Hand-over after the visit to the casting works

The customer finishes round cast covers and wants a robot to load them into a washing machine. They need a pneumatic parallel gripper with rollers on its fingers, complete with the mount that joins it to their robot. We would build these to order, one or two per customer and 40 a year in all, with fingers or mount changed to suit each.

**The work**
- Covers are 300 to 400 mm across, 70 mm deep and up to 13 kg. The rear face is flat across its middle. The far edge is machined and must not be scored.
- The robot adds up to 1 g to the weight, in any direction.
- Each cover must sit square against the tool, and centred within 0.5 mm.
- One size runs per batch.

**The gripper**
- Total travel is 150 mm, with each jaw moving at up to 250 mm/s.
- Grip is 1,300 N at each roller at 6 bar. The dry supply can reach 7 bar and comes in 8 mm tube.
- If the air fails, the cover must stay held.
- The robot needs "gripped" and "open" signals at 24 V.

**The robot**
- Its face is 220 mm across, with a 40 mm spigot and twelve places on a 152.4 mm circle. Nine take M10 bolts from the tool's side. One has a 12 mm dowel, with an M12 screw from the robot's side on each side of it.
- The fingers point 50 degrees away from the face's axis, and the rollers reach at least 480 mm from its centre.
- With the jaws open, the tool stays within 620 mm across, 750 mm long and 180 mm high. It weighs 45 kg at most.

There is casting dust about. Piston seals must be changed with the tool on the robot.

This is a middle-priced product. We have the usual jobbing machine shop with welding, and suppliers for castings, forgings, sheet work, profiles, mouldings, gears, printing, heat treatment and coatings.

# The design

## What a 13 kg cover asks of the grip

At 2 g the cover pulls with 13 × 9.81 × 2 = 255 N. Two rollers at 1,300 N and a friction of 0.15 hold 2 × 1,300 × 0.15 = 390 N.

A 50 mm bore gives 1,963 mm² × 0.6 MPa = 1,178 N, too little before any losses. A 63 mm bore gives 1,870 N at 6 bar and 2,182 N at 7 bar. The structure is sized for 2,182 N at the roller.

## Pulling the cover square

Clamping the rim alone centres a cover along the jaws' travel but doesn't square it. I put five fixed pins behind the cover and let the rollers close over its far edge. The roller axes lie 82.5 mm in front of the pins, so the edge of a 70 mm cover meets a 52 mm roller 12.5 mm short of its axis. Each roller then pushes toward the pins with 1,300 × 12.5 / 22.8 = 710 N.

| Choice | Taken | Rejected | Why it loses |
|---|---|---|---|
| Contact | Brass rollers | Fixed pads | Pads slide along the machined edge under load |
| Drive | Each jaw is a barrel over a fixed piston; frame 448 mm long | A cylinder outside each end plate | About 100 mm more per end: 648 mm against 620 |
| Centring | Two racks and a pinion, 48 mm across | A lever swinging ±45° | 53 mm arms for 75 mm of travel: 106 mm across, in a body of 86 |
| Arm | 70 mm square tube, wall 5, 2.1 kg | Solid 70 mm bar, 8.3 kg | Takes the tool to 44 kg of the 45 allowed |

The gripper lies on its side, 86 mm high. The rollers stand 280 mm apart face to face when closed and 430 mm when open, so a 400 mm cover enters with 15 mm to spare on each side.

## Guides under a long finger

The roller works 218.5 mm from the piston axis: 2,182 N × 0.2185 m = 477 N·m on each jaw. Two 20 mm guides behind the bore and one of 25 mm in front carry it. Shared by stiffness (d⁴), the front guide takes 55%, or 262 N·m. On its longest span of 194 mm that bends it with 262 / 0.194 × 0.0995 = 134 N·m, which is 88 MPa.

Lined bushes with wipers run on the guides. They take grit and shock better than ball rails. Their friction costs force: with 150 N for the seals, a friction of 0.05 and bushes about 70 mm apart, (1,870 − 150) / (1 + 2 × 218.5 / 70 × 0.05) = 1,310 N reaches the roller.

## Fingers, rollers and support

The fingers are 70 mm thick, with a 25 mm shank and a 26 mm foot. The most stressed section is at the foot's outer screw holes, at about 50 MPa. The roller's 12 mm shoulder screw spans a 32.4 mm fork: 2,490 N × 32.4 / 4 = 20 N·m, or 119 MPa.

The pins sit in two 12 mm plates and a post between them. The plates pass 14 mm above and below the fingers.

## Stopping and staying centred

A nitrile washer stands 1 mm proud of each piston face. A 4 kg jaw at 250 mm/s carries 0.125 J. At 5 kN/mm that adds √(2 × 0.125 × 5) = 1.1 kN to the 2.2 kN of thrust, so the stop is about 3.3 kN as long as the exhaust air is metered. If all of it reached the rod, the neck, 41 mm² round its 8 mm bore, would see 80 MPa.

If one jaw meets the cover first, both racks load the pinion the same way: 4.4 kN on its axle. The 12 × 12 mm bush then sees 30 MPa. If the cover can't shift, that jaw's roller takes both thrusts, 4,364 N, and the stresses found for 2,182 N double to about 100 MPa in the finger's foot and 238 MPa in the roller's screw. The front guide sees more than double, about 200 MPa, as the rack pushes 63.8 mm behind the piston axis and adds 139 N·m to the roller's 954 N·m. 6061-T6 yields at about 240 MPa and the steels of the guide and screw higher, but fatigue at this load still has to be worked out. Play in the two meshes lets the centre wander by 0.06 mm either way.

## The arm at 50 degrees

Tool and cover weigh 51 kg, or 1,000 N at 2 g. Placed wholly at the rollers, 548 mm out, that is 549 N·m. The tube's 24,000 mm³ sees 23 MPa.

The tube leans over three places of the robot's pattern. Those are the dowel and the two screws that come from the robot's side.

## Making 40 a year

No die or casting pattern pays at this volume, and customers change the fingers and mount.

| Pieces | Material | Process, and what it asks |
|---|---|---|
| Backing plate, flange | S235 | Laser; faces and fits milled after welding |
| Arm | S235 tube | Sawn with one mitre; vented for welding |
| Support plates, post | S235 | Laser or flat bar; ends milled as datums |
| Fingers | 6061-T6, powder coated | Milled from plate; one profile |
| Rollers | Brass C360 | Turned and crowned from both sides |
| Jaws | 6061-T6, hard anodised | Milled half from each end; bore straight through for honing |
| Base, centre plate, end plates, rack covers | 6061-T6, anodised | Milled; air ways are straight drillings, plugged |
| Guides | Hardened shafting | Cut, ground to length as a set, tapped |
| Pistons, caps | 6061-T6 | Turned |
| Piston rods | C45, nickel-plated | Turned from thick tube, ground |
| Racks, pinion, axle | 16MnCr5 | Pinion hobbed, racks milled; case-hardened, ground |
| Jaw covers | Stainless 304 | Laser, countersunk |
| Cross tubes | Stainless 304 | Ends turned |
| Feed tubes, bushes | Brass | Sawn; turned |

Bought parts include bushes, wipers, seals, buffers, dowels, screws, thread inserts, magnets, switches and air fittings.

## Air and signals

Closing air passes a throttle and a pilot-operated check valve into the left end plate. Opening air pilots that valve and goes on through a second throttle to the second port. Each throttle meters the air that leaves: the first on opening, the second on closing. Two cross tubes take both lines to the right end, where a hand vent valve sits in the closing port. Inside each rod, a 5 mm tube feeds the closing chamber and the ring round it feeds the opening one.

Two magnetic switches slide in slots along the rack covers. Their 3 m cables are coiled and tied on the support. One ends in a plug, the other in bare leads.

## Building and servicing it

1. Weld the mount, mill the gripper's face, then mill the robot's face from it.
2. Build each jaw aside with its piston, rod, end plate, rack cover and rack.
3. Pass the guides and cross tubes through the centre plate, and slide on both sides.
4. With the jaws closed, drop in the pinion. This times the racks.
5. Fit the base, draw the end plates against it, then screw the guides and rack covers.
6. Add switches and air fittings, then the mount, fingers and support.

For new piston seals, open the jaws, shut off and vent the supply, and open the hand vent valve on the right end plate before any part comes off: air trapped at 7 bar pushes on the bore cap, across its 64 mm seat, with 2,252 N. Then move the cable coil aside and take off the post and one support plate. The bore cap (63.84 mm) and piston (62.6 mm) pass sideways between guides 64.5 mm apart. A rod seal needs that side stripped. Shut the vent valve again before the air comes back: left open, it lets the cover go when the air fails.

## Check against the brief

| Target | Verdict |
|---|---|
| 13 kg at 2 g | 390 N against 255 N; friction to be tested |
| 1,300 N per roller | Not shown: 1,310 N estimated with one roller per finger, about half with two. At a bush friction of 0.06 instead of 0.05 the same sum gives 1,251 N; to be tested, and if it falls short the bore or the bush spacing must grow |
| 150 mm travel, covers of 300 to 400 mm | Met with one roller per finger: 2 × 75 mm, from 280 to 430 mm between the rollers |
| 250 mm/s | To be tested; the tool has a throttle for each direction, as the one at the check valve meters opening only |
| Centred within 0.5 mm | Missed across the jaws' travel, where only the pick-up position places the cover; along it gear play is 0.06 mm, to be tested at the rollers. Each finger needs two rollers, one above and one below its middle, their spacing and closed gap to be worked out, as a widely spaced pair would no longer reach a 300 mm cover; as a pair would share 1,310 N, may the buyer's 1,300 N count per finger? |
| Sits square | To be tested; five pins share one plane only as well as three pieces are made, so their tolerances have to be worked out, or the pin tips ground together once fitted |
| Edge not scored | To be tested, also with paired rollers, which slide along the edge as they centre the cover across the travel |
| Held when air fails | Missed: trapped air holds it only until it leaks behind the valve, for a time still to be tested, and there is no mechanical lock. Each jaw needs a spring-applied clamp on a guide, released by the supply air; its force and room have to be worked out, and it adds length and weight |
| Two 24 V signals | To be tested; the "gripped" switch is reset for each batch size |
| Robot face, 50 degrees | Met as drawn, with cap screws and no washers, but two of the heads clear the weld by only about 0.9 mm. A 5 mm fillet can run wider than that, so the drawing must have it dressed back there |
| Reach 480 mm | Met: 555 mm from the robot's face |
| 620 × 750 × 180 mm | About 558 × 655 × 160 mm as modelled; to be checked with the guide clamps and paired rollers |
| 45 kg | To be weighed: mount 13.8, support 5.2, frame 9, jaws 4.2, fingers 4; 38 kg with fittings and screws, but without the guide clamps and second rollers |
| Seals changed on the robot | Met for the piston seals |
| Casting dust | To be tested; wipers at both ends of every guide bore |
| Middle price | Not costed |

The model below still lacks the guide clamps and the paired rollers. I won't release the gripper without the clamps, nor the fingers before the buyer has answered.

design.py (build123d, millimetres) builds the pieces and their assembly, and ends with product, the parts list, where each made piece names the folder of its shop programs. Its other words: bodies: what moves as one, the first standing still; joins: how the copies of a body hold; joints: a tree, each at 0 in the pose drawn; stops: copies that meet at the end of a range; couples: gears, screws, belts and cables; cables: drawn only; order: each copy with the way it comes from, and how far; show: about six seconds of the product at work; stands: false if it is held, hung or bolted down; mounted: what a wall, door or bench holds; part_of: the larger machine; yearly: how many are made in a year; spec: the ratings, loads, sizes and flows of such a product; drives: what moves each axis; tools: tool points with their payload. Part 1 of 3:

FILE: design.py
"""Pneumatic parallel gripper, 63 bore and 150 travel, on a welded mount, with two roller fingers and a pinned support.

x runs along the guides and y toward the flange. Sizes in y and z are taken from the piston axis; the jaws are closed."""

import math

from build123d import *


# Holes and standard parts
LEAD, SEAL_LEAD = 0.5, 0.3  # lead-in of seats and spigots, and of small seats for O-rings
PITCH = {2.5: 0.45, 4: 0.7, 5: 0.8, 6: 1, 8: 1.25, 10: 1.5, 12: 1.75}  # ISO coarse
CLEAR = {4: 4.5, 5: 5.5, 6: 6.6, 8: 9, 10: 11}  # ISO 273 medium
SINK = {4: 8, 5: 10, 6: 11, 8: 14, 10: 17}  # counterbores for ISO 4762
COUNTERSINK = 9  # ISO 10642 M4
PIPE_D, PIPE_PITCH, PIPE_DRILL, PIPE_DEPTH = 13.157, 1.337, 11.8, 12.5
INSERT_D, INSERT_PITCH, INSERT_L, INSERT_TAP = 14, 1.5, 18, 21  # M10 thread insert
FRAME_DOWEL, FINGER_DOWEL, BRIDGE_DOWEL, COVER_DOWEL, RACK_DOWEL = 10, 8, 6, 5, 4  # ISO 8734
TIGHT, SLIP = 0.02, 0.02  # reamed under in the piece that keeps a dowel, over in the one that comes off it
DOWEL_FLOAT = 1  # a slot for the second dowel of a pair is so much longer than wide

# Gripper
STROKE, BORE, HALF_WIDTH = 75, 63, 43
BACK_Y, LEDGE_Y, BASE_Y = 94, 73, 70  # the base's mounting face, the floor of its steps, its front face
END_X, LEDGE, LEDGE_PLAY = 197, 1.5, 0.05  # inner face of an end plate, and its ledge for the base
NOSE_Y, NOSE_Z, PLATE_CORNER = -66, 14, 3  # narrow front end of the end and centre plates

# Guides and cross tubes
REAR_D, FRONT_D, GUIDE_PLAY = 20, 25, 0.04  # f7 for the bushes
REAR_GUIDES, FRONT_GUIDE = [(38, 28), (38, -28)], (-49, 0)  # y, z
GUIDE_SOCKET, GUIDE_THREAD, GUIDE_LEAD = 4, 21, 1
GUIDE_L = 2 * (END_X + GUIDE_SOCKET)  # ground as a set, to suit the length of their base within 0.02
CROSS_TUBES = [(43, 8), (43, -8)]  # carry the air to the far end
CROSS_D, CROSS_BORE, CROSS_SOCKET, CROSS_WAY = 10, 6, 6, 10.5
CROSS_END_D, CROSS_END_L = 9.94, 8  # spigot
CROSS_GROOVE = 7.6, 2, 2  # root, distance from the end, width
CROSS_L = 2 * (END_X + CROSS_SOCKET - 0.3)

# Base
BASE_STEP_X = END_X - 0.1
BASE_SCREWS, BASE_THREAD = [(83, 32), (83, -32)], 22  # y, z in each end
BASE_INSERTS = [(x, z) for x in (-140, -65, 65, 140) for z in (-25, 25)]
BASE_DOWELS, BASE_DOWEL_DEPTH = [(-105, 0), (105, 0)], 16
CENTRE_SCREWS, CENTRE_SINK, CENTRE_THREAD = [(0, 32), (0, -32)], 10, 16
COVER_SCREWS, COVER_SINK, COVER_THREAD = [(x, z) for x in (38, 165) for z in (-28.1, 28.1)], 12, 10
AXLE_DEPTH, AXLE_SOCKET = 9.5, 7  # holes of the pinion's axle in base and centre plate

# Centre plate
CENTRE_HALF, CENTRE_PLAY, CENTRE_SLOPE_Y = 22, 0.1, -36
STEM_HALF, SHOULDER_Y = 12, 23
STEP_X, STEP_Y = -3, 4  # relief in the left face of the stem
NOSE_R, NOSE_ROOM, PINION_ROOM = 35, 0.8, 31
GREASE_X, GREASE_Y, GREASE_Z, GREASE_THREAD = 11, 53, -6, 7.5  # M6 nipple in the underside
RISER_D, RISER_DEPTH = 4, 4.5  # takes the grease up to the pinion

# End plate
END_T, END_REAR_Y = 23, 93
PAD_T, PAD_Y, PAD_Z, PAD_FILLET = 27, 25, 35, 4.5  # the thicker front part, with the ports
PAD_LAND_Z = PAD_Z + 1.5  # where the pad stands out, its fillet ends in a land
SLOPE_Y, SLOPE_ROUND = -36, 12
NOTCH_X, NOTCH_Y, NOTCH_Z, NOTCH_R = 12, 74, 23, 4.5  # for the heads of the base screws
PORT_X, CLOSE_PORT_Y, OPEN_PORT_Y = 16.5, 12, -20
RECESS_X, RECESS_Y, RECESS_DEPTH, RECESS_R = 10, (-12.5, 4.5), 0.5, 2.5  # between the ports
REAR_SINK_X, FRONT_SINK_X = 14.5, 16.5  # seats of the guide screws
COVER_END_SCREW, COVER_END_X = (62, 0), 11  # holds the rack cover: y and z, and its seat
COVER_DOWELS, COVER_DOWEL_DEPTH = [(58.5, 29.5), (58.5, -29.5)], 9  # y, z
ROD_TAP, ROD_CHAMBER, FEED_SEAT, FEED_SEAT_D = 15.5, 17, 24, 8.5  # steps of the rod's socket
GALLERY_X, GALLERY_Z, CLOSE_GALLERY_Y, OPEN_GALLERY_Y = 13, 13.5, -2, -19
DROP_D, LINK_DEPTH, DRILL_POINT = 8, 15, 118  # cross drillings
CLOSE_FEED_X, FEED_PLUG = 22, 5  # plugged drilling between the ports, down to the feed tube
OPEN_FEED_X, FEED_END_Z, FEED_DRILL, FEED_TAP = 14.8, 3, 4.2, 7  # drillings into the rod's socket
CLOSE_LINK, CLOSE_LINK_DEPTH = (0, GALLERY_Z), CLOSE_FEED_X - 1  # from the inner face, through the upper gallery to that drilling

# Air ways of an end plate: face, level, place, drill, depth, thread, depth of thread.
# The upper gallery closes the jaws and the lower one opens them
AIR_WAYS = [("+Y", END_REAR_Y, (GALLERY_X, GALLERY_Z), PIPE_DRILL, END_REAR_Y - CLOSE_GALLERY_Y, PIPE_D, PIPE_DEPTH),
            ("+Y", END_REAR_Y, (GALLERY_X, -GALLERY_Z), PIPE_DRILL, END_REAR_Y - OPEN_GALLERY_Y, PIPE_D, PIPE_DEPTH),
            ("+Z", PAD_Z, (PORT_X, CLOSE_PORT_Y), PIPE_DRILL, PAD_Z - GALLERY_Z, PIPE_D, PIPE_DEPTH),
            ("+Z", PAD_Z, (PORT_X, OPEN_PORT_Y), PIPE_DRILL, PIPE_DEPTH + 3, PIPE_D, PIPE_DEPTH),
            ("+Z", PAD_Z, (PORT_X, OPEN_PORT_Y), DROP_D, PAD_Z + GALLERY_Z, 0, 0),
            ("+Z", PAD_Z - RECESS_DEPTH, (CLOSE_FEED_X, 0), FEED_DRILL, PAD_Z - RECESS_DEPTH - FEED_END_Z, FEED_PLUG, FEED_TAP),
            ("-Z", -PAD_Z, (OPEN_FEED_X, 0), FEED_DRILL, PAD_Z - FEED_END_Z, FEED_PLUG, FEED_TAP)]

# Jaw
JAW_X, JAW_L, JAW_MIDDLE, JAW_COVER_T = 13, 104, 54, 4
JAW_REAR_Y, JAW_FACE_Y = 53, -68
JAW_CORNERS, JAW_EDGE = (3, 1), 1.5  # chamfers along the rear and the front, and round the inner end
STRIP_Z, STRIP_Y, STRIP_END_Y = 41, 29, 13  # sunk flat along each side
BULGE_R, SMALL_COVE, LARGE_COVE, WAIST_END_Y = 36, 8.5, 20, -33  # waist round the bore
RELIEF_X, RELIEF_Y = 10.5, 20.5
FLAG_HOLE, FLAG_THREAD = (81, 20), 6  # spare M4 in each side
FINGER_SCREWS = [(x, z) for x in (-28, 28) for z in (-25, 25)]  # x from the jaw's middle
FINGER_DOWELS, FINGER_DOWEL_DEPTH, JAW_DOWEL_DEPTH = [(0, -25), (0, 25)], 9, 13
HONED_BORE = BORE + 0.04  # hard anodising closes it to size
SEAT_D, ROD_CAP_T, BORE_CAP_T = 65, 4.5, 4.7
RING_EDGE, RING_SLOT, RING_GROOVE = 2.2, 1.6, 66.2  # snap ring SB 65
INNER_SEAT_D, RAMP_ANGLE = 64, 30  # the bore cap's O-ring, 64.6 across, passes clear of that groove and goes up a ramp
RAMP_X, RAMP_L = RING_EDGE + RING_SLOT, (SEAT_D - INNER_SEAT_D) / 2 / math.tan(math.radians(RAMP_ANGLE))
BORE_RAMP_L = (INNER_SEAT_D - HONED_BORE) / 2 / math.tan(math.radians(RAMP_ANGLE))  # leads the piston's seals into the bore, and stops the cap
BUSH_WALL, BUSH_L, WIPER_WALL, WIPER_L = 1.5, 20, 2.5, 3  # ISO 3547 bushes
BUSH_SHOULDER = 0.5  # the shoulders that they stop on stand so far off the guide
WIPER_LIP = 1.5  # keeps the inner wipers in, as the cover keeps the outer ones
TUBE_WAY = 11.5  # round the cross tubes
JAW_COVER_SCREWS, JAW_COVER_THREAD = [(19, 34.5), (19, -34.5), (-36, 26), (-36, -26)], 10
JAW_COVER_GAP = 0.5  # the cover's cut edge stands back from the jaw's face, so that the finger bears on the jaw alone
LUG_X, LUG_L, LUG_W = 14, 34, 9  # the rack lies on it
LUG_DOWELS, LUG_DOWEL_DEPTH, LUG_SCREWS, LUG_THREAD = (4.5, 29.5), 10, (12, 22), 8.2  # along the lug
MAGNET_L, MAGNET_W, MAGNET_T, MAGNET_Z, MAGNET_PLAY = 15, 5, 4, 35.5, 0.2  # one under each switch slot, its poles along x

# Piston
PISTON_D, PISTON_L = 62.6, 14
# Each buffer gives about 5 kN/mm: a jaw of 4 kg at 250 mm/s and 7 bar stops with 3.3 kN, in 0.65 of the 1 that it stands proud
BUFFER_D, BUFFER_BORE, BUFFER_T, BUFFER_PROUD = 50, 42, 4, 1
BUFFER_SEAT_D, BUFFER_SEAT_W, BUFFER_SINK = BUFFER_D + 0.2, 6, BUFFER_T - BUFFER_PROUD  # leaves it room to bulge inward
PISTON_X = JAW_X + JAW_L - ROD_CAP_T - BUFFER_PROUD - PISTON_L
RECESS_D, PISTON_RECESS = 40, 5
BOSS_D, BOSS_L = 18, 5  # gives the rod's thread a length of one diameter
CUP_ROOT, CUP_SLOT, CUP_L, CUP_LAND = 56, 3.15, 2.8, 1.3
BAND_ROOT, BAND_SLOT, BAND_PLAY = 60, 2.65, 0.1
PISTON_GROOVES = [(CUP_ROOT, CUP_LAND, CUP_SLOT), (BAND_ROOT, (PISTON_L - BAND_SLOT) / 2, BAND_SLOT), (CUP_ROOT, PISTON_L - CUP_LAND - CUP_SLOT, CUP_SLOT)]
SPANNER_HOLES, SPANNER_D, SPANNER_DEPTH = [(-14, 0), (14, 0)], 4, 4

# Piston rod, and the feed tube inside it
ROD_D, ROD_X, ROD_END = 16, PISTON_X - BOSS_L, BOSS_L + PISTON_L - PISTON_RECESS
ROD_L = END_X + ROD_END - ROD_X
ROD_BORE, ROD_THREAD, ROD_PITCH = 8, 12, 1
ROD_NECK_D, ROD_NECK, ROD_NECK_R, ROD_SEAT_D = 10.8, 2, 0.5, 13.2  # gland of its O-rings
ROD_PORT_D, ROD_PORT_Z = 4, ROD_END + 2.6  # feeds the outboard chamber
ROD_START, ROD_EDGE, FEED_LEAD = 0.7, 0.3, 0.3  # chamfers of thread, rod and bush
FEED_D, FEED_BORE = 5, 4  # feeds the inboard chamber
FEED_BUSH_L, FEED_PLAY, GLUE_GAP = 4, 0.06, 0.1
FEED_GROOVE = 6.95, 1.1, 1.3  # root, distance from the end, width
FEED_L = END_X + ROD_CHAMBER + FEED_BUSH_L - ROD_X

# Caps of the bore
ROD_CAP_PLAY, BORE_CAP_PLAY = 0.06, 0.16  # the rod cap is centred by its seat, the bore cap only by its O-ring
CAP_GLAND, CAP_SLOT = 1.2, 2  # depth and width for a cord of 1.5
ROD_CAP_ROOT, BORE_CAP_ROOT = SEAT_D - 2 * CAP_GLAND, INNER_SEAT_D - 2 * CAP_GLAND
CAP_BOSS_D, CAP_KNOB = 30, (28, 3)
CAP_POCKET = BOSS_D + 3, BOSS_L + 0.7  # takes the piston's boss, and lets the air round it
GLAND_D, GLAND_AT, GLAND_SLOT, GLAND_BORE, GLAND_MOUTH = 22, 2, 4.5, 16.3, 19
ROD_SEAL_L, ROD_WIPER_L = 4, 2  # the seal's wiping lip stands in the gland's mouth

# Synchroniser
MODULE, TEETH = 1.5, 18
PRESSURE_ANGLE, BACKLASH = 20, 0.06
PITCH_R, PINION_TIP_D = MODULE * TEETH / 2, MODULE * (TEETH + 2)
PINION_FACE, PINION_L, PINION_HUB_D, PINION_FILLET = 12, 15, 20, 1
AXLE_D, AXLE_L, AXLE_PLAY, AXLE_LEAD = 12, 30, 0.03, 0.8  # f7 beyond its pressed end
PINION_BORE, PINION_BUSH_L = 14, 12  # the bush bears 20 kN while it swings, against 4.4 when both pistons push on one jaw
PINION_SEAT, PINION_WAY = LEAD + PINION_BUSH_L, AXLE_D + 0.5
PINION_Y = LEDGE_Y - 0.3 - PINION_L
RACK_S, RACK_L, RACK_GAPS, RACK_LEAD = 11.8, 149, range(-18, 3), 0.8  # toothed to the tip, for the travel into the buffer
RACK_SINK, RACK_SINK_R = 6.8, 0.5  # the counterbores have round corners for the quench
RACK_X, RACK_Y = JAW_X + LUG_X + LUG_L, 63.8
RACK_MIDDLE = RACK_S / 2 - MODULE  # from its reference line
LUG_Y, LUG_Z = RACK_Y - RACK_S / 2, PITCH_R + RACK_MIDDLE
RACK_PLAY = 0.12  # behind it; the backlash leaves 0.16 toward the pinion, and its dowels place it within 0.05
RACK_WAY_Y, RACK_WAY_Z = 57.5, (11.5, LUG_Z + RACK_S / 2 + RACK_PLAY)

# Rack cover and switches
COVER_X, COVER_END_THREAD = CENTRE_HALF + 0.3, 11
COVER_Y, COVER_Z = 54, 37
SLOT_Y, SLOT_W, SLOT_Z = 66, 5, 32
TEE_SLOT_W, TEE_SLOT_H, ENTRY_X = 6.4, 3.5, 164  # T-slot for cylinder switches, without lips from here on so that they drop in
CHANNEL_Y, CHANNEL_Z = 57.2, (11.4, 24.3)
LUG_WAY_W, LUG_WAY_X = 10, 142
SWITCH_L, SWITCH_SCREW, SWITCH_PLAY, SWITCH_LIFT = 28, 25, 0.2, 0.3  # its set screw lifts it against the lips
GRIP = 20  # travel at which the work stops the jaws; the first switch is slid to suit
SWITCH_XS = [JAW_X + JAW_MIDDLE + travel - SWITCH_L / 2 for travel in (GRIP, STROKE)]  # gripped, on the right; open, on the left

# Mount
PLATE_T, PLATE_HALF, PLATE_Z = 22, 227, 72
PLATE_FLAT, PLATE_END_Z, PLATE_R = 105, 40, 8  # it tapers from here to its ends
PLATE_SINK, PLATE_DOWEL_DEPTH = 11, 16
TUBE_S, TUBE_R, TUBE_Y = 70, 10, BACK_Y + PLATE_T
TUBE_WALL = 5
TUBE_SINK, TUBE_PLAY = 2, 0.25  # the recess that places the tube for welding
WELD_LEG, WELD_TOE = 5, 0.3
VENT_YS, VENT_D = (286, 262), 5
FLANGE_Y, MITRE = 330, 50
FLANGE_D, FLANGE_T = 192, 10
FLANGE_PCD, FLANGE_HOLES, FLANGE_HOLE_D = 152.4, 12, 12
FLANGE_PILOT = 40  # H7 for the robot's spigot
# Nine holes take M10 bolts. No bolt goes in under the tube: the middle hole there is H7 for the robot's dowel,
# and its neighbours are tapped M12 for screws from the robot's side
FLANGE_DOWEL, FLANGE_TAPPED = [3], [2, 4]
FLANGE_BOLTS = [k for k in range(FLANGE_HOLES) if k not in FLANGE_DOWEL + FLANGE_TAPPED]
BAND_Y, BAND_W, BAND_T = 253, 17, 1.5  # tape round the tube

# Bridge
BRIDGE_HALF, BRIDGE_T, BRIDGE_R = 78, 12, 3
BRIDGE_Y, BRIDGE_Z = -123, 55
BRIDGE_TOP = BRIDGE_Z + BRIDGE_T / 2
WINDOW_HALF, WINDOW_Y, WINDOW_R = 36, -30.5, 25
SIGHT_HOLE, SIGHT_D = (5, -43.5), 8
LEG_SCREWS, LEG_THREAD, LEG_SINK = (-69, -45, 45, 69), 13, 7
LEG_DOWELS, LEG_DOWEL_DEPTH = (-57, 57), 11
POST_W, POST_D, POST_SINK, POST_THREAD = 20, 25, 8, 20
POST_POCKET, POST_PLAY, POST_RELIEF = 1.5, 0.05, 8  # the post slides into a pocket in each plate, with drilled corners
POST_Y, POST_L = BRIDGE_Y + POST_D / 2, 2 * (BRIDGE_Z + POST_POCKET) - BRIDGE_T
POST_CORNERS = [(s * (POST_W + POST_PLAY) / 2, BRIDGE_Y + POST_D) for s in (1, -1)]
PIN_D, PIN_PROUD, PIN_XS = 6, 13, (-45, 45)
PIN_L = 24
PIN_DEPTH = PIN_L - PIN_PROUD  # the pins are pressed home on flat floors

# Finger, from the middle of the jaw's face
FINGER_T, FOOT_T, FOOT_X, FINGER_SINK = 70, 26, -47, 11
SHANK_X, SHANK_W = 137, 25
HEEL_R, THROAT_R, KNEE_R = 2, 20, 14
ROLLER_AT, TIP_ANGLE = (99, -150.5), 35
KNEE_Y = ROLLER_AT[1] + (SHANK_X - SHANK_W / 2 - ROLLER_AT[0]) / math.tan(math.radians(TIP_ANGLE))
FORK_W, FORK_DEPTH = 32.4, 27.5
ROLLER_D, ROLLER_W, CROWN_R = 52, 30, 12
ROLLER_BORE, ROLLER_BUSH_L, ROLLER_WAY, WASHER_T = 14, 25, 12.5, 1
ROLLER_SEAT = (ROLLER_W + ROLLER_BUSH_L) / 2  # its shoulder stops the bush in the middle
SHOULDER_D, SHOULDER_L, SHOULDER_THREAD = 12, 55, 16  # shoulder screw after ISO 7379
SHOULDER_Z = SHOULDER_THREAD - FINGER_T / 2  # it seats on its shoulder, with its tip flush

# Grease nipple, DIN 71412 A
GREASE_NIPPLE_D = 6  # thread, major diameter
GREASE_NIPPLE_DEEP = 5.5  # length of the thread
GREASE_NIPPLE_AF = 7  # hexagon, across flats
GREASE_NIPPLE_BODY = 3  # height of the hexagon
GREASE_NIPPLE_ANGLE = 0  # the head's lean from the thread's axis
GREASE_NIPPLE_Z = 3  # height at which the head's axis leaves the thread's
GREASE_NIPPLE_OUT = 0  # along the head's axis to its foot
GREASE_NIPPLE_HEAD = 6.5  # diameter of the head's bead, which the coupler grips

# Air fittings for 8 mm tube, from the port face
HOSE_D, HOSE_BORE, HOSE_GRIP = 8, 5, 13
HOSE_BEND = [(-171, -46.5), (-153, -51.5), (-135, -44), (-127, -25)]
AIR_H, SPIGOT = 17.5, 8
ELBOW_LIFT = 2  # R 1/4 thread left out of the port, so that the elbow's square body swings over the pad's fillet
PILOT_D, PILOT_PITCH, PILOT_L = 9.728, 0.907, 7  # R 1/8, ISO 7-1
VALVE_ANGLE, ELBOW_REACH, VALVE_L = 10, 18, 36
TEE_REACH, TEE_HALF = 23, 19
BANJO_ANGLE, BANJO_REACH = -35, 26
THROTTLE_X, THROTTLE_L = 9.5, 30
INLET_Y, INLET_H, INLET_ANGLE, INLET_REACH = 21, 15, 164, 30

# Switch cables: inner and outer edge of the coil, clockwise from the back
CABLE_D, COIL_TURNS, COIL_LIFT = 4.2, 4, 1.2
COIL = [((73, 63), (78, 77)), ((97, 46), (106, 57)), ((115, 22), (128, 30)), ((122, -10), (151, -27)), ((113, -47), (142, -80)), ((86, -71), (103, -114)),
        ((49, -78), (46, -122)), ((11, -70), (-2, -108)), ((-17, -50), (-33, -72)), ((-35, -24), (-51, -28)), ((-41, 0), (-60, -2)), ((-42, 26), (-61, 26)),
        ((-36, 46), (-51, 53)), ((-21, 64), (-30, 76)), ((6, 74), (3, 88)), ((39, 73), (39, 87))]
COIL_TIES, REAR_TIE, LEG_TIE = [2, 9], 15, 11  # places on the coil
TIE_T, TIE_W, TIE_BUNDLE, TUBE_TIE_Z = 1, 2.5, 21, 14

DOWN, UP = (Align.CENTER, Align.CENTER, Align.MAX), (Align.CENTER, Align.CENTER, Align.MIN)
WAYS = {"+X": (1, 0, 0), "-X": (-1, 0, 0), "+Y": (0, 1, 0), "-Y": (0, -1, 0), "+Z": (0, 0, 1), "-Z": (0, 0, -1)}
FRONT = Plane.XZ  # sketches in x and z; they are extruded toward -y


def spots(way, level, points):
    """Points on a face that looks along way; each is given by its other two coordinates."""
    k = "XYZ".index(way[1])
    return [(*p[:k], level, *p[k:]) for p in points]


def on(way, level, points):
    """Places on that face, with z pointing out of it."""
    return [Plane(p, z_dir=WAYS[way]).location for p in spots(way, level, points)]


def drilled(d, depth, lead=0):
    Cylinder(d / 2, depth, align=DOWN, mode=Mode.SUBTRACT)
    if lead:
        Cone(d / 2, d / 2 + lead, lead, align=DOWN, mode=Mode.SUBTRACT)


def slotted(d, depth, place, way):
    """The slot for a dowel, long along way, with its lead-in."""
    plane = Plane(place.position, x_dir=WAYS[way], z_dir=Plane(place).z_dir)
    with BuildSketch(plane) as slot:
        SlotCenterToCenter(DOWEL_FLOAT, d)
    with BuildSketch(plane) as mouth:
        SlotCenterToCenter(DOWEL_FLOAT, d + 2 * LEAD)
    extrude(slot.sketch, depth, dir=-plane.z_dir, mode=Mode.SUBTRACT)
    extrude(mouth.sketch, LEAD, dir=-plane.z_dir, taper=45, mode=Mode.SUBTRACT)


def passage(d, depth):
    """A drilling with its point, which opens into another."""
    drilled(d, depth)
    with Locations((0, 0, -depth)):
        Cone(0, d / 2, d / 2 / math.tan(math.radians(DRILL_POINT / 2)), align=DOWN, mode=Mode.SUBTRACT)


def core(d, pitch=None):
    """The tap drill."""
    return PIPE_DRILL if d == PIPE_D else round(d - (pitch or PITCH[d]) + 0.01, 1)


def core_depth(d, depth, pitch=None):
    return depth + 3 * (pitch or PITCH[d])


def tapped(d, depth, pitch=None):
    drilled(d, depth)
    drilled(core(d, pitch), core_depth(d, depth, pitch))


def counterbored(d, sink, through):
    drilled(CLEAR[d], through)
    drilled(SINK[d], sink)


def grooved(root, outer, start, width):
    """A groove round the z axis."""
    with Locations((0, 0, start)):
        add(Solid.make_cylinder(outer / 2 + 1, width) - Solid.make_cylinder(root / 2, width), mode=Mode.SUBTRACT)


def block(x, y, z, mode=Mode.ADD):
    """A box between pairs of coordinates."""
    with Locations((sum(x) / 2, sum(y) / 2, sum(z) / 2)):
        Box(abs(x[1] - x[0]), abs(y[1] - y[0]), abs(z[1] - z[0]), mode=mode)


def near(shapes, *points):
    """The corners of a sketch that lie at these points."""
    return [shapes.sort_by_distance((*p, 0))[0] for p in points]


def both(points):
    """The points, and their images turned half round the y axis."""
    return [*points, *[(-x, -z) for x, z in points]]


# ---------------------------------------------------------------- mount

def flange_places(holes):
    angles = [2 * math.pi * k / FLANGE_HOLES for k in holes]
    return [(FLANGE_PCD / 2 * math.cos(a), FLANGE_PCD / 2 * math.sin(a)) for a in angles]


def flange_outline():
    with BuildSketch() as outline:
        Circle(FLANGE_D / 2)
        with Locations(*flange_places(FLANGE_BOLTS)):
            Circle(FLANGE_HOLE_D / 2, mode=Mode.SUBTRACT)
    return outline.sketch


def make_flange():
    with BuildPart() as flange:
        extrude(flange_outline(), FLANGE_T)
        with Locations((0, 0, FLANGE_T)):
            drilled(FLANGE_PILOT, FLANGE_T, LEAD)
        with Locations(*on("+Z", FLANGE_T, flange_places(FLANGE_DOWEL))):
            drilled(FLANGE_HOLE_D, FLANGE_T, LEAD)
        with Locations(*on("+Z", FLANGE_T, flange_places(FLANGE_TAPPED))):
            drilled(FLANGE_HOLE_D, FLANGE_T)  # M12 through
    return flange.part


def tube_section(grown=0.0):
    with BuildSketch() as section:
        RectangleRounded(TUBE_S + 2 * grown, TUBE_S + 2 * grown, TUBE_R + grown)
    return section.sketch


def make_extension():
    length = FLANGE_Y - TUBE_Y
    with BuildPart() as tube:
        with BuildSketch(FRONT.offset(TUBE_SINK)):
            RectangleRounded(TUBE_S, TUBE_S, TUBE_R)
            RectangleRounded(TUBE_S - 2 * TUBE_WALL, TUBE_S - 2 * TUBE_WALL, TUBE_R - TUBE_WALL, mode=Mode.SUBTRACT)
        extrude(amount=-length - TUBE_S)
        split(bisect_by=Plane((0, length, 0), z_dir=(0, math.cos(math.radians(MITRE)), -math.sin(math.radians(MITRE)))), keep=Keep.BOTTOM)
        with Locations(*[(0, y - TUBE_Y, TUBE_S / 2) for y in VENT_YS]):
            drilled(VENT_D, TUBE_WALL)
    return tube.part


def weld_bead(mitre):
    """The fillet round an end of the tube, which runs from there toward -y."""
    stretch = 1 / math.cos(math.radians(mitre))
    foot, toe = [Rot(-90 - mitre, 0, 0) * scale(tube_section(grown), (1, stretch, 1)) for grown in (WELD_LEG, WELD_TOE)]
    with BuildPart() as bead:
        loft([foot, Pos(0, -WELD_LEG * stretch, 0) * toe])
        extrude(FRONT * tube_section(), TUBE_S, both=True, mode=Mode.SUBTRACT)
    return bead.part


def make_flange_weld():
    return weld_bead(MITRE)


def make_plate_weld():
    return weld_bead(0)


def backing_outline():
    with BuildSketch() as outline:
        Polygon((0, 0), (PLATE_HALF, 0), (PLATE_HALF, PLATE_END_Z), (PLATE_FLAT, PLATE_Z), (0, PLATE_Z), align=None)
        fillet(near(outline.vertices(), (PLATE_HALF, PLATE_END_Z)), PLATE_R)
        mirror(about=Plane.YZ)
        mirror(about=Plane.XZ)
    return outline.sketch


def legs(xs):
    return [(x, z) for x in xs for z in (-BRIDGE_Z, BRIDGE_Z)]


def make_backing_plate():
    """It lies on its back; the gripper's face is z = 0."""
    with BuildPart() as plate:
        extrude(backing_outline(), -PLATE_T, dir=(0, 0, 1))
        extrude(Pos(0, 0, -PLATE_T) * tube_section(TUBE_PLAY), TUBE_SINK, dir=(0, 0, 1), mode=Mode.SUBTRACT)
        with Locations(*on("-Z", -PLATE_T, BASE_INSERTS)):
            counterbored(10, PLATE_SINK, PLATE_T)
        with Locations(*on("-Z", -PLATE_T, legs(LEG_SCREWS))):
            counterbored(6, LEG_SINK, PLATE_T)
        with Locations(*BASE_DOWELS):
            drilled(FRAME_DOWEL - TIGHT, PLATE_DOWEL_DEPTH, LEAD)
        with Locations(*legs(LEG_DOWELS)):
            drilled(BRIDGE_DOWEL - TIGHT, LEG_DOWEL_DEPTH, LEAD)
    return plate.part


# ---------------------------------------------------------------- bridge

def bridge_outline(rear=BACK_Y):
    with BuildSketch() as outline:
        Polygon((-BRIDGE_HALF, BRIDGE_Y), (BRIDGE_HALF, BRIDGE_Y), (BRIDGE_HALF, rear), (WINDOW_HALF, rear), (WINDOW_HALF, WINDOW_Y),
                (-WINDOW_HALF, WINDOW_Y), (-WINDOW_HALF, rear), (-BRIDGE_HALF, rear), align=None)
        fillet(outline.vertices().group_by(Axis.Y)[1], WINDOW_R)
        fillet(outline.vertices().group_by(Axis.Y)[0], BRIDGE_R)
    return outline.sketch


def make_bridge_plate():
    with BuildPart() as plate:
        extrude(bridge_outline(), BRIDGE_T / 2, both=True)
        with Locations(*on("+Z", BRIDGE_T / 2, [SIGHT_HOLE])):
            drilled(SIGHT_D, BRIDGE_T)
        with Locations((0, POST_Y, BRIDGE_T / 2)):
            counterbored(8, POST_SINK, BRIDGE_T)
        with Locations(*on("+Y", BACK_Y, [(x, 0) for x in LEG_SCREWS])):
            tapped(6, LEG_THREAD)
        hole, slot = on("+Y", BACK_Y, [(x, 0) for x in LEG_DOWELS])
        with Locations(hole):
            drilled(BRIDGE_DOWEL + SLIP, LEG_DOWEL_DEPTH, LEAD)
        slotted(BRIDGE_DOWEL + SLIP, LEG_DOWEL_DEPTH, slot, "+X")
        block([x for x, _ in POST_CORNERS], (BRIDGE_Y, BRIDGE_Y + POST_D), (-BRIDGE_T / 2, POST_POCKET - BRIDGE_T / 2), Mode.SUBTRACT)
        with Locations(*on("-Z", -BRIDGE_T / 2, POST_CORNERS)):
            drilled(POST_RELIEF, POST_POCKET)
        with Locations(*on("-Y", BRIDGE_Y, [(x, 0) for x in PIN_XS])):
            drilled(PIN_D - TIGHT, PIN_DEPTH, LEAD)
    return plate.part


def make_bridge_post():
    with BuildPart() as post:
        Box(POST_W, POST_D, POST_L)
        chamfer(post.edges().filter_by(Plane.XY), LEAD)
        with Locations(*on("+Z", POST_L / 2, [(0, 0)]), *on("-Z", -POST_L / 2, [(0, 0)])):
            tapped(8, POST_THREAD)
        with Locations(*on("-Y", -POST_D / 2, [(0, 0)])):
            drilled(PIN_D - TIGHT, PIN_DEPTH, LEAD)
    return post.part


# ---------------------------------------------------------------- fingers

def finger_outline():
    a, half = math.radians(TIP_ANGLE), SHANK_W / 2
    across = Vector(math.cos(a), -math.sin(a)) * half
    outer, inner = (SHANK_X, KNEE_Y - half * math.tan(a / 2)), (SHANK_X - SHANK_W, KNEE_Y + half * math.tan(a / 2))
    throat = (SHANK_X - SHANK_W, -FOOT_T)
    with BuildSketch() as outline:
        Polygon((FOOT_X, 0), (FOOT_X, -FOOT_T), throat, inner, Vector(ROLLER_AT) - across, Vector(ROLLER_AT) + across, outer, (SHANK_X, 0), align=None)
        fillet(near(outline.vertices(), throat), THROAT_R)
        fillet(near(outline.vertices(), inner, outer), KNEE_R)
        fillet(near(outline.vertices(), (SHANK_X, 0), (FOOT_X, 0), (FOOT_X, -FOOT_T)), HEEL_R)
        with Locations(ROLLER_AT):
            Circle(half)
    return outline.sketch


def make_right_finger():
    with BuildPart() as finger:
        extrude(finger_outline(), FINGER_T / 2, both=True)
        with Locations(Location(ROLLER_AT, (0, 0, -TIP_ANGLE))):
            Box(2 * SHANK_W, 2 * FORK_DEPTH, FORK_W, mode=Mode.SUBTRACT)
        with Locations(*on("+Z", FINGER_T / 2, [ROLLER_AT])):
            drilled(SHOULDER_D, FINGER_T / 2 - SHOULDER_Z, LEAD)
            drilled(10, FINGER_T)  # M10 through the lower ear
        with Locations(*on("-Y", -FOOT_T, FINGER_SCREWS)):
            counterbored(10, FINGER_SINK, FOOT_T)
        with Locations(*on("+Y", 0, FINGER_DOWELS)):
            drilled(FINGER_DOWEL + SLIP, FINGER_DOWEL_DEPTH, LEAD)
    return finger.part


def make_left_finger():
    with BuildPart() as finger:
        add(make_right_finger())
        mirror(about=Plane.YZ, mode=Mode.REPLACE)
    return finger.part


def make_roller():
    with BuildPart() as roller:
        Cylinder(ROLLER_D / 2, ROLLER_W)
        fillet(roller.edges().filter_by(GeomType.CIRCLE), CROWN_R)
        with Locations((0, 0, ROLLER_W / 2)):
            drilled(ROLLER_BORE, ROLLER_SEAT, LEAD)
            drilled(ROLLER_WAY, ROLLER_W)
    return roller.part


# ---------------------------------------------------------------- gripper frame

def make_base():
    """Its mounting face is y = 0."""
    face, floor, end = BASE_Y - BACK_Y, LEDGE_Y - BACK_Y, END_X + LEDGE
    width = (-HALF_WIDTH, HALF_WIDTH)
    with BuildPart() as base:
        block((-end, end), (face, 0), width)
        for x in (-CENTRE_HALF - CENTRE_PLAY, CENTRE_HALF + CENTRE_PLAY), (BASE_STEP_X, end), (-end, -BASE_STEP_X):
            block(x, (face, floor), width, Mode.SUBTRACT)
        front, steps = base.edges().filter_by(Axis.Z).group_by(Axis.Y)[:2]
        chamfer([*front, *steps.group_by(Axis.X)[0], *steps.group_by(Axis.X)[-1]], LEAD)
        with Locations(*on("+Y", 0, BASE_INSERTS)):
            drilled(INSERT_D, -face)  # tapped through
        hole, slot = on("+Y", 0, BASE_DOWELS)
        with Locations(hole):
            drilled(FRAME_DOWEL + SLIP, BASE_DOWEL_DEPTH, LEAD)
        slotted(FRAME_DOWEL + SLIP, BASE_DOWEL_DEPTH, slot, "+X")
        with Locations(*on("+Y", 0, CENTRE_SCREWS)):
            counterbored(8, CENTRE_SINK, -face)
        with Locations(*on("+Y", 0, both(COVER_SCREWS))):
            counterbored(4, COVER_SINK, -face)
        with Locations(*on("-Y", floor, [(0, 0)])):
            drilled(AXLE_D, AXLE_DEPTH, LEAD)
        screws = [(y - BACK_Y, z) for y, z in BASE_SCREWS]
        with Locations(*on("+X", end, screws), *on("-X", -end, screws)):
            tapped(10, BASE_THREAD)
    return base.part


def centre_outline():
    with BuildSketch() as outline:
        Polygon((NOSE_Y, 0), (LEDGE_Y, 0), (LEDGE_Y, HALF_WIDTH), (CENTRE_SLOPE_Y, HALF_WIDTH), (NOSE_Y, NOSE_Z), align=None)
        fillet(near(outline.vertices(), (CENTRE_SLOPE_Y, HALF_WIDTH), (NOSE_Y, NOSE_Z)), PLATE_CORNER)
        mirror(about=Plane.XZ)
    return outline.sketch


def make_centre_plate():
    width = (-HALF_WIDTH, HALF_WIDTH)
    with BuildPart() as plate:
        extrude(Plane.YZ * centre_outline(), CENTRE_HALF, both=True)
        for way, s in ("+X", 1), ("-X", -1):
            block((s * STEM_HALF, s * CENTRE_HALF), (NOSE_Y, SHOULDER_Y), width, Mode.SUBTRACT)
            with Locations(*on(way, s * CENTRE_HALF, [(0, 0)])):
                drilled(2 * (NOSE_R + NOSE_ROOM), CENTRE_HALF - STEM_HALF)
            with Locations(*on(way, s * CENTRE_HALF, REAR_GUIDES)):
                drilled(REAR_D, 2 * CENTRE_HALF, LEAD)
            block((-CENTRE_HALF, CENTRE_HALF), (RACK_WAY_Y, LEDGE_Y), [s * z for z in RACK_WAY_Z], Mode.SUBTRACT)
        block((-STEM_HALF, STEP_X), (NOSE_Y, STEP_Y), width, Mode.SUBTRACT)
        with Locations(*on("+X", STEM_HALF, [FRONT_GUIDE]), *on("-X", STEP_X, [FRONT_GUIDE])):
            drilled(FRONT_D, 2 * STEM_HALF, LEAD)
        with Locations(*on("+X", CENTRE_HALF, CROSS_TUBES)):
            drilled(CROSS_WAY, 2 * CENTRE_HALF)
        with Locations(*on("+Y", LEDGE_Y, [(0, 0)])):
            drilled(PINION_ROOM, LEDGE_Y - RACK_WAY_Y)
        with Locations(*on("+Y", RACK_WAY_Y, [(0, 0)])):
            drilled(AXLE_D - TIGHT, AXLE_SOCKET, LEAD)
        with Locations(*on("+Y", LEDGE_Y, CENTRE_SCREWS)):
            tapped(8, CENTRE_THREAD)
        with Locations(*on("-Z", -HALF_WIDTH, [(GREASE_X, GREASE_Y)])):
            drilled(6, GREASE_THREAD)
            passage(core(6), HALF_WIDTH + GREASE_Z)
        with Locations(*on("+Y", RACK_WAY_Y, [(GREASE_X, GREASE_Z)])):
            passage(RISER_D, RISER_DEPTH)
    return plate.part


def end_outline():
    with BuildSketch() as outline:
        Polygon((NOSE_Y, 0), (END_REAR_Y, 0), (END_REAR_Y, HALF_WIDTH), (PAD_Y, HALF_WIDTH), (PAD_Y, PAD_Z), (SLOPE_Y, PAD_Z), (NOSE_Y, NOSE_Z), align=None)
        fillet(near(outline.vertices(), (PAD_Y, PAD_Z)), PAD_FILLET)
        fillet(near(outline.vertices(), (SLOPE_Y, PAD_Z)), SLOPE_ROUND)
        fillet(near(outline.vertices(), (NOSE_Y, NOSE_Z)), PLATE_CORNER)
        mirror(about=Plane.XZ)
    return outline.sketch


def end_notches():
    with BuildSketch() as notches:
        with Locations(*[(NOTCH_Y + HALF_WIDTH, s * (NOTCH_Z + HALF_WIDTH)) for s in (1, -1)]):
            RectangleRounded(2 * HALF_WIDTH, 2 * HALF_WIDTH, NOTCH_R)
    return notches.sketch


def port_recess():
    with BuildSketch() as recess:
        with Locations((RECESS_X + PAD_T / 2, sum(RECESS_Y) / 2)):
            RectangleRounded(PAD_T, RECESS_Y[1] - RECESS_Y[0], RECESS_R)
    return recess.sketch


def make_right_end_plate():
    """Its inner face is x = 0."""
    width = (-HALF_WIDTH, HALF_WIDTH)
    with BuildPart() as plate:
        extrude(Plane.YZ * end_outline(), PAD_T, dir=(1, 0, 0))
        block((END_T, PAD_T), (PAD_Y, END_REAR_Y), width, Mode.SUBTRACT)
        for s in 1, -1:
            block((END_T, PAD_T), (PAD_Y - PAD_FILLET, PAD_Y), (s * PAD_LAND_Z, s * HALF_WIDTH), Mode.SUBTRACT)
        block((0, LEDGE), (LEDGE_Y - LEDGE_PLAY, END_REAR_Y), width, Mode.SUBTRACT)
        extrude(Plane.YZ.offset(NOTCH_X) * end_notches(), END_T, dir=(1, 0, 0), mode=Mode.SUBTRACT)
        extrude(Plane.XY.offset(PAD_Z) * port_recess(), RECESS_DEPTH, dir=(0, 0, -1), mode=Mode.SUBTRACT)
        with Locations(*on("+X", PAD_T, BASE_SCREWS)):
            drilled(CLEAR[10], PAD_T)
        with Locations(*on("+X", PAD_T, REAR_GUIDES)):
            counterbored(8, PAD_T - REAR_SINK_X, PAD_T)
        with Locations(*on("+X", PAD_T, [FRONT_GUIDE])):
            counterbored(10, PAD_T - FRONT_SINK_X, PAD_T)
        with Locations(*on("+X", PAD_T, [COVER_END_SCREW])):
            counterbored(5, PAD_T - COVER_END_X, PAD_T)
        hole, slot = on("-X", 0, COVER_DOWELS)
        with Locations(hole):
            drilled(COVER_DOWEL + SLIP, COVER_DOWEL_DEPTH, LEAD)
        slotted(COVER_DOWEL + SLIP, COVER_DOWEL_DEPTH, slot, "+Z")
        with Locations(*on("-X", 0, REAR_GUIDES)):
            drilled(REAR_D, GUIDE_SOCKET, LEAD)
        with Locations(*on("-X", 0, [FRONT_GUIDE])):
            drilled(FRONT_D, GUIDE_SOCKET, LEAD)
        with Locations(*on("-X", 0, CROSS_TUBES)):
            drilled(CROSS_D, CROSS_SOCKET, LEAD)
            passage(CROSS_BORE, LINK_DEPTH)
        with Locations(*on("-X", 0, [(0, 0)])):
            drilled(ROD_SEAT_D, ROD_NECK, SEAL_LEAD)
            drilled(ROD_THREAD, ROD_TAP)
            drilled(core(ROD_THREAD, ROD_PITCH), ROD_CHAMBER)
        with Locations(*on("-X", ROD_CHAMBER, [(0, 0)])):
            drilled(FEED_SEAT_D, FEED_SEAT - ROD_CHAMBER, LEAD)
        with Locations(*on("-X", 0, [CLOSE_LINK])):
            passage(FEED_DRILL, CLOSE_LINK_DEPTH)
            drilled(FEED_PLUG, FEED_TAP)
        for way, level, place, d, depth, thread, length in AIR_WAYS:
            with Locations(*on(way, level, [place])):
                passage(d, depth)
                if thread:
                    drilled(thread, length)
    return plate.part


def make_left_end_plate():
    with BuildPart() as plate:
        add(make_right_end_plate())
        mirror(about=Plane.YZ, mode=Mode.REPLACE)
    return plate.part


def switch_entry():
    with BuildSketch() as entry:
        with Locations((END_X, SLOT_Y - BASE_Y)):
            SlotOverall(2 * (END_X - ENTRY_X), TEE_SLOT_W)
    return entry.sketch


def cover_end(points):
    return [(y - BASE_Y, z) for y, z in points]


def lug_way():
    with BuildSketch() as way:
        with Locations((LUG_WAY_X / 2, LUG_Z)):
            SlotOverall(LUG_WAY_X, LUG_WAY_W)
    return way.sketch


def make_rack_cover():
    """It lies on the base at y = 0; x is taken from the middle of the gripper."""
    length, front, slot = (COVER_X, END_X), COVER_Y - BASE_Y, SLOT_Y - BASE_Y
    with BuildPart() as cover:
        block(length, (front, 0), (-COVER_Z, COVER_Z))
        for s in 1, -1:
            block(length, (CHANNEL_Y - BASE_Y, 0), [s * z for z in CHANNEL_Z], Mode.SUBTRACT)
            for width, top in (SLOT_W, COVER_Z), (TEE_SLOT_W, SLOT_Z + TEE_SLOT_H):
                block(length, (slot - width / 2, slot + width / 2), (s * SLOT_Z, s * top), Mode.SUBTRACT)
            extrude(Pos(0, 0, s * SLOT_Z) * switch_entry(), COVER_Z - SLOT_Z, dir=(0, 0, s), mode=Mode.SUBTRACT)
        extrude(FRONT * lug_way(), -front, dir=(0, -1, 0), mode=Mode.SUBTRACT)
        with Locations(*on("+Y", 0, COVER_SCREWS)):
            tapped(4, COVER_THREAD)
        with Locations(*on("+X", END_X, cover_end(COVER_DOWELS))):
            drilled(COVER_DOWEL - TIGHT, COVER_DOWEL_DEPTH, LEAD)
        with Locations(*on("+X", END_X, cover_end([COVER_END_SCREW]))):
            tapped(5, COVER_END_THREAD)
    return cover.part


def guide(d, screw):
    with BuildPart() as shaft:
        Cylinder((d - GUIDE_PLAY) / 2, GUIDE_L)
        chamfer(shaft.edges().filter_by(GeomType.CIRCLE), GUIDE_LEAD)
        with Locations(*on("+Z", GUIDE_L / 2, [(0, 0)]), *on("-Z", -GUIDE_L / 2, [(0, 0)])):
            tapped(screw, GUIDE_THREAD)
    return shaft.part


def make_rear_guide():
    return guide(REAR_D, 8)


def make_front_guide():
    return guide(FRONT_D, 10)


def make_cross_tube():
    root, at, width = CROSS_GROOVE
    with BuildPart() as tube:
        Cylinder(CROSS_END_D / 2, CROSS_L / 2, align=UP)
        chamfer(tube.edges().sort_by(Axis.Z)[-1], LEAD)
        Cylinder(CROSS_D / 2, CROSS_L / 2 - CROSS_END_L, align=UP)
        grooved(root, CROSS_D, CROSS_L / 2 - at - width, width)
        mirror(about=Plane.XY)
        Cylinder(CROSS_BORE / 2, CROSS_L, mode=Mode.SUBTRACT)
    return tube.part


# ---------------------------------------------------------------- jaw and cylinder

def cove_foot(rim, r, turn):
    """Where a cove of radius r, which starts at rim, runs into the bulge round the bore."""
    far, reach = math.hypot(*rim), BULGE_R + r
    a = math.atan2(rim[1], rim[0]) + turn * math.acos((far**2 + reach**2 - r**2) / (2 * far * reach))
    return BULGE_R * math.cos(a), BULGE_R * math.sin(a)


def jaw_outline(face=JAW_FACE_Y):
    rear, front = JAW_CORNERS
    step = (STRIP_Y - math.sqrt(SMALL_COVE**2 - (SMALL_COVE - HALF_WIDTH + STRIP_Z) ** 2), STRIP_Z)
    strip, waist = (STRIP_END_Y, STRIP_Z), (WAIST_END_Y, HALF_WIDTH)
    with BuildSketch() as outline:
        with BuildLine():
            Polyline(waist, (face + front, HALF_WIDTH), (face, HALF_WIDTH - front), (face, 0), (JAW_REAR_Y, 0),
                     (JAW_REAR_Y, HALF_WIDTH - rear), (JAW_REAR_Y - rear, HALF_WIDTH), (STRIP_Y, HALF_WIDTH))
            RadiusArc((STRIP_Y, HALF_WIDTH), step, SMALL_COVE)
            Line(step, strip)
            RadiusArc(strip, cove_foot(strip, SMALL_COVE, 1), SMALL_COVE)
            RadiusArc(cove_foot(strip, SMALL_COVE, 1), cove_foot(waist, LARGE_COVE, -1), -BULGE_R)
            RadiusArc(cove_foot(waist, LARGE_COVE, -1), waist, LARGE_COVE)
        make_face()
        mirror(about=Plane.XZ)
    return outline.sketch


def jaw_relief():
    """Clears the centre plate's shoulders, and leaves a nose round the bore."""
    with BuildSketch() as relief:
        with Locations((RELIEF_Y, 0)):
            Rectangle(2 * JAW_REAR_Y, 4 * HALF_WIDTH, align=(Align.MIN, Align.CENTER))
        Circle(NOSE_R, mode=Mode.SUBTRACT)
        fillet(relief.vertices().filter_by(lambda v: abs(v.X - RELIEF_Y) < 0.01 and abs(v.Y) < NOSE_R), PAD_FILLET)
    return relief.sketch


def from_middle(points):
    return [(JAW_MIDDLE + x, z) for x, z in points]


def on_lug(places, start=0, z=LUG_Z):
    return [(start + LUG_X + x, z) for x in places]


def magnet_pockets():
    with BuildSketch() as pockets:
        with Locations((JAW_MIDDLE, MAGNET_Z), (JAW_MIDDLE, -MAGNET_Z)):
            SlotCenterToCenter(MAGNET_L, MAGNET_W + MAGNET_PLAY)
    return pockets.sketch

def make_jaw():
    """Its inner face is x = 0."""
    with BuildPart() as jaw:
        extrude(Plane.YZ * jaw_outline(), JAW_L, dir=(1, 0, 0))
        chamfer(jaw.faces().sort_by(Axis.X)[0].edges().filter_by(lambda e: e.center().Y < RELIEF_Y), JAW_EDGE)
        extrude(Plane.YZ * jaw_relief(), RELIEF_X, dir=(1, 0, 0), mode=Mode.SUBTRACT)
        block((LUG_X, LUG_X + LUG_L), (JAW_REAR_Y, LUG_Y), (LUG_Z - LUG_W / 2, LUG_Z + LUG_W / 2))
        with Locations(*on("+Y", LUG_Y, on_lug(LUG_DOWELS))):
            drilled(RACK_DOWEL - TIGHT, LUG_DOWEL_DEPTH, LEAD)
        with Locations(*on("+Y", LUG_Y, on_lug(LUG_SCREWS))):
            tapped(4, LUG_THREAD)
        with Locations(*on("+X", JAW_L, [(0, 0)])):
            drilled(SEAT_D, ROD_CAP_T, LEAD)
        with Locations(*on("+X", JAW_L - ROD_CAP_T, [(0, 0)])):
            drilled(HONED_BORE, JAW_L, LEAD)
        with Locations(*on("-X", 0, [(0, 0)])):
            drilled(SEAT_D, RAMP_X, LEAD)
        with Locations(*on("-X", RAMP_X, [(0, 0)])):
            drilled(INNER_SEAT_D, BORE_CAP_T)
            Cone(INNER_SEAT_D / 2, SEAT_D / 2, RAMP_L, align=DOWN, mode=Mode.SUBTRACT)
        with Locations(*on("-X", RAMP_X + BORE_CAP_T, [(0, 0)])):
            Cone(HONED_BORE / 2, INNER_SEAT_D / 2, BORE_RAMP_L, align=DOWN, mode=Mode.SUBTRACT)
        with Locations(*on("-X", RING_EDGE, [(0, 0)])):
            drilled(RING_GROOVE, RING_SLOT)
        for d, places, face in (REAR_D, REAR_GUIDES, RELIEF_X), (FRONT_D, [FRONT_GUIDE], 0):
            with Locations(*on("+X", JAW_L, places), *on("-X", face + WIPER_LIP, places)):
                drilled(d + 2 * WIPER_WALL, WIPER_L)
            with Locations(*on("+X", JAW_L - WIPER_L, places)):
                drilled(d + 2 * BUSH_WALL, BUSH_L, LEAD)
                drilled(d + 2 * BUSH_SHOULDER, JAW_L)
            with Locations(*on("-X", face, places)):
                drilled(d + 2 * BUSH_WALL, WIPER_LIP + WIPER_L + BUSH_L, LEAD)
        with Locations(*on("+X", JAW_L, CROSS_TUBES)):
            drilled(TUBE_WAY, JAW_L)
        with Locations(*on("+X", JAW_L, JAW_COVER_SCREWS)):
            tapped(4, JAW_COVER_THREAD)
        with Locations(*on("-Y", JAW_FACE_Y, from_middle(FINGER_SCREWS))):
            tapped(INSERT_D, INSERT_TAP, INSERT_PITCH)
        with Locations(*on("-Y", JAW_FACE_Y, from_middle(FINGER_DOWELS))):
            drilled(FINGER_DOWEL - TIGHT, JAW_DOWEL_DEPTH, LEAD)
        extrude(FRONT.offset(-JAW_REAR_Y) * magnet_pockets(), MAGNET_T, dir=(0, -1, 0), mode=Mode.SUBTRACT)
        with Locations(*on("+Z", STRIP_Z, [FLAG_HOLE]), *on("-Z", -STRIP_Z, [FLAG_HOLE])):
            tapped(4, FLAG_THREAD)
    return jaw.part


def jaw_cover_blank():
    with BuildSketch() as blank:
        add(jaw_outline(JAW_FACE_Y + JAW_COVER_GAP))
        for d, places in (CAP_BOSS_D + 0.5, [(0, 0)]), (REAR_D + 2, REAR_GUIDES), (FRONT_D + 2, [FRONT_GUIDE]), (TUBE_WAY, CROSS_TUBES):
            with Locations(*places):
                Circle(d / 2, mode=Mode.SUBTRACT)
    return blank.sketch


def make_jaw_cover():
    with BuildPart() as cover:
        extrude(jaw_cover_blank(), JAW_COVER_T, dir=(0, 0, 1))
        with Locations(*on("+Z", JAW_COVER_T, JAW_COVER_SCREWS)):
            drilled(CLEAR[4], JAW_COVER_T, (COUNTERSINK - CLEAR[4]) / 2)
    return cover.part


def make_rod_cap():
    with BuildPart() as cap:
        Cylinder((SEAT_D - ROD_CAP_PLAY) / 2, ROD_CAP_T, align=UP)
        Cylinder(CAP_BOSS_D / 2, ROD_CAP_T + JAW_COVER_T, align=UP)
        chamfer(cap.edges().sort_by(Axis.Z)[-1], LEAD)
        grooved(ROD_CAP_ROOT, SEAT_D, (ROD_CAP_T - CAP_SLOT) / 2, CAP_SLOT)
        with Locations(*on("-Z", 0, [(0, 0)])):
            drilled(GLAND_BORE, ROD_CAP_T + JAW_COVER_T, LEAD)
        with Locations(*on("-Z", GLAND_AT, [(0, 0)])):
            drilled(GLAND_D, GLAND_SLOT)
            drilled(GLAND_MOUTH, ROD_CAP_T + JAW_COVER_T)
    return cap.part


def make_bore_cap():
    with BuildPart() as cap:
        Cylinder((INNER_SEAT_D - BORE_CAP_PLAY) / 2, BORE_CAP_T, align=UP)
        Cylinder(CAP_KNOB[0] / 2, BORE_CAP_T + CAP_KNOB[1], align=UP)
        chamfer(cap.edges().sort_by(Axis.Z)[-1], LEAD)
        grooved(BORE_CAP_ROOT, INNER_SEAT_D, (BORE_CAP_T - CAP_SLOT) / 2, CAP_SLOT)
        with Locations(*on("-Z", 0, [(0, 0)])):
            drilled(*CAP_POCKET)
    return cap.part


def make_piston():
    with BuildPart() as piston:
        Cylinder(PISTON_D / 2, PISTON_L, align=UP)
        Cylinder(BOSS_D / 2, BOSS_L, align=DOWN)
        chamfer(piston.edges().sort_by(Axis.Z)[0], LEAD)
        for root, start, width in PISTON_GROOVES:
            grooved(root, PISTON_D, start, width)
        with Locations((0, 0, PISTON_L)):
            drilled(BUFFER_SEAT_D, BUFFER_SINK)
            drilled(RECESS_D, PISTON_RECESS)
        with BuildSketch():
            Circle(BUFFER_SEAT_D / 2)
            Circle(BUFFER_SEAT_D / 2 - BUFFER_SEAT_W, mode=Mode.SUBTRACT)
        extrude(amount=BUFFER_SINK, mode=Mode.SUBTRACT)
        with Locations((0, 0, PISTON_L - PISTON_RECESS)):
            drilled(ROD_SEAT_D, ROD_NECK, SEAL_LEAD)
            drilled(ROD_THREAD, ROD_END)  # M12 x 1 through
        with Locations(*on("-Z", 0, SPANNER_HOLES)):
            drilled(SPANNER_D, SPANNER_DEPTH)
    return piston.part


def make_piston_rod():
    with BuildPart() as rod:
        Cylinder(ROD_THREAD / 2, ROD_L, align=UP)
        chamfer(rod.edges().filter_by(GeomType.CIRCLE), ROD_START)
        for start in ROD_END - ROD_NECK, ROD_L - ROD_END:
            grooved(ROD_NECK_D, ROD_THREAD, start, ROD_NECK)
        with Locations((0, 0, ROD_END)):
            Cylinder(ROD_D / 2, ROD_L - 2 * ROD_END, align=UP)
        chamfer(rod.faces().filter_by(GeomType.CYLINDER).sort_by(SortBy.AREA)[-1].edges().filter_by(GeomType.CIRCLE), ROD_EDGE)
        fillet(rod.edges().filter_by(GeomType.CIRCLE).filter_by(lambda e: abs(2 * e.radius - ROD_NECK_D) < 0.01), ROD_NECK_R)
        with Locations(*on("-Z", 0, [(0, 0)])):
            drilled(ROD_BORE, ROD_L)
            drilled(FEED_SEAT_D, FEED_BUSH_L, SEAL_LEAD)
        with Locations(*on("+X", ROD_D / 2, [(0, ROD_PORT_Z)])):
            drilled(ROD_PORT_D, ROD_D)
    return rod.part


def make_feed_tube():
    with BuildPart() as tube:
        Cylinder(FEED_D / 2, FEED_L, align=UP)
        Cylinder(FEED_BORE / 2, FEED_L, align=UP, mode=Mode.SUBTRACT)
    return tube.part


def make_feed_bush():
    with BuildPart() as bush:
        Cylinder((FEED_SEAT_D - FEED_PLAY) / 2, FEED_BUSH_L, align=UP)
        chamfer(bush.edges().sort_by(Axis.Z)[-1], FEED_LEAD)
        grooved(FEED_GROOVE[0], FEED_SEAT_D, *FEED_GROOVE[1:])
        Cylinder((FEED_D + GLUE_GAP) / 2, FEED_BUSH_L, align=UP, mode=Mode.SUBTRACT)
    return bush.part


# ---------------------------------------------------------------- synchroniser

def make_pinion():
    a = math.radians(PRESSURE_ANGLE)
    base, root, tip = PITCH_R * math.cos(a), PITCH_R - 1.25 * MODULE, PINION_TIP_D / 2
    half = (MODULE * math.pi / 2 - BACKLASH) / (2 * PITCH_R) + math.tan(a) - a

    def flank(r, side):
        roll = math.acos(min(base / r, 1))
        turn = side * (half - math.tan(roll) + roll)
        return r * math.cos(turn), r * math.sin(turn)

    with BuildSketch() as tooth:
        with BuildLine():
            for side in 1, -1:
                Polyline((0, 0), flank(base, side))
                Spline(*[flank(base + (tip - base) * (k / 5) ** 2, side) for k in range(6)])
            RadiusArc(flank(tip, 1), flank(tip, -1), tip)
        make_face()
    with BuildPart() as pinion:
        with BuildSketch():
            Circle(root)
            with PolarLocations(0, TEETH):
                add(tooth.sketch)
        extrude(amount=PINION_FACE)
        Cylinder(PINION_HUB_D / 2, PINION_L, align=UP)
        fillet(pinion.faces().filter_by(Plane.XY).sort_by(Axis.Z)[1].inner_wires()[0].edges(), PINION_FILLET)
        with Locations(*on("-Z", 0, [(0, 0)])):
            drilled(PINION_BORE, PINION_SEAT, LEAD)
            drilled(PINION_WAY, PINION_L)
    return pinion.part


def make_pinion_axle():
    with BuildPart() as axle:
        Cylinder((AXLE_D - AXLE_PLAY) / 2, AXLE_L, align=UP)
        Cylinder(AXLE_D / 2, AXLE_SOCKET, align=UP)
        ends = axle.edges().filter_by(GeomType.CIRCLE).sort_by(Axis.Z)
        chamfer([ends[0], ends[-1]], AXLE_LEAD)
    return axle.part
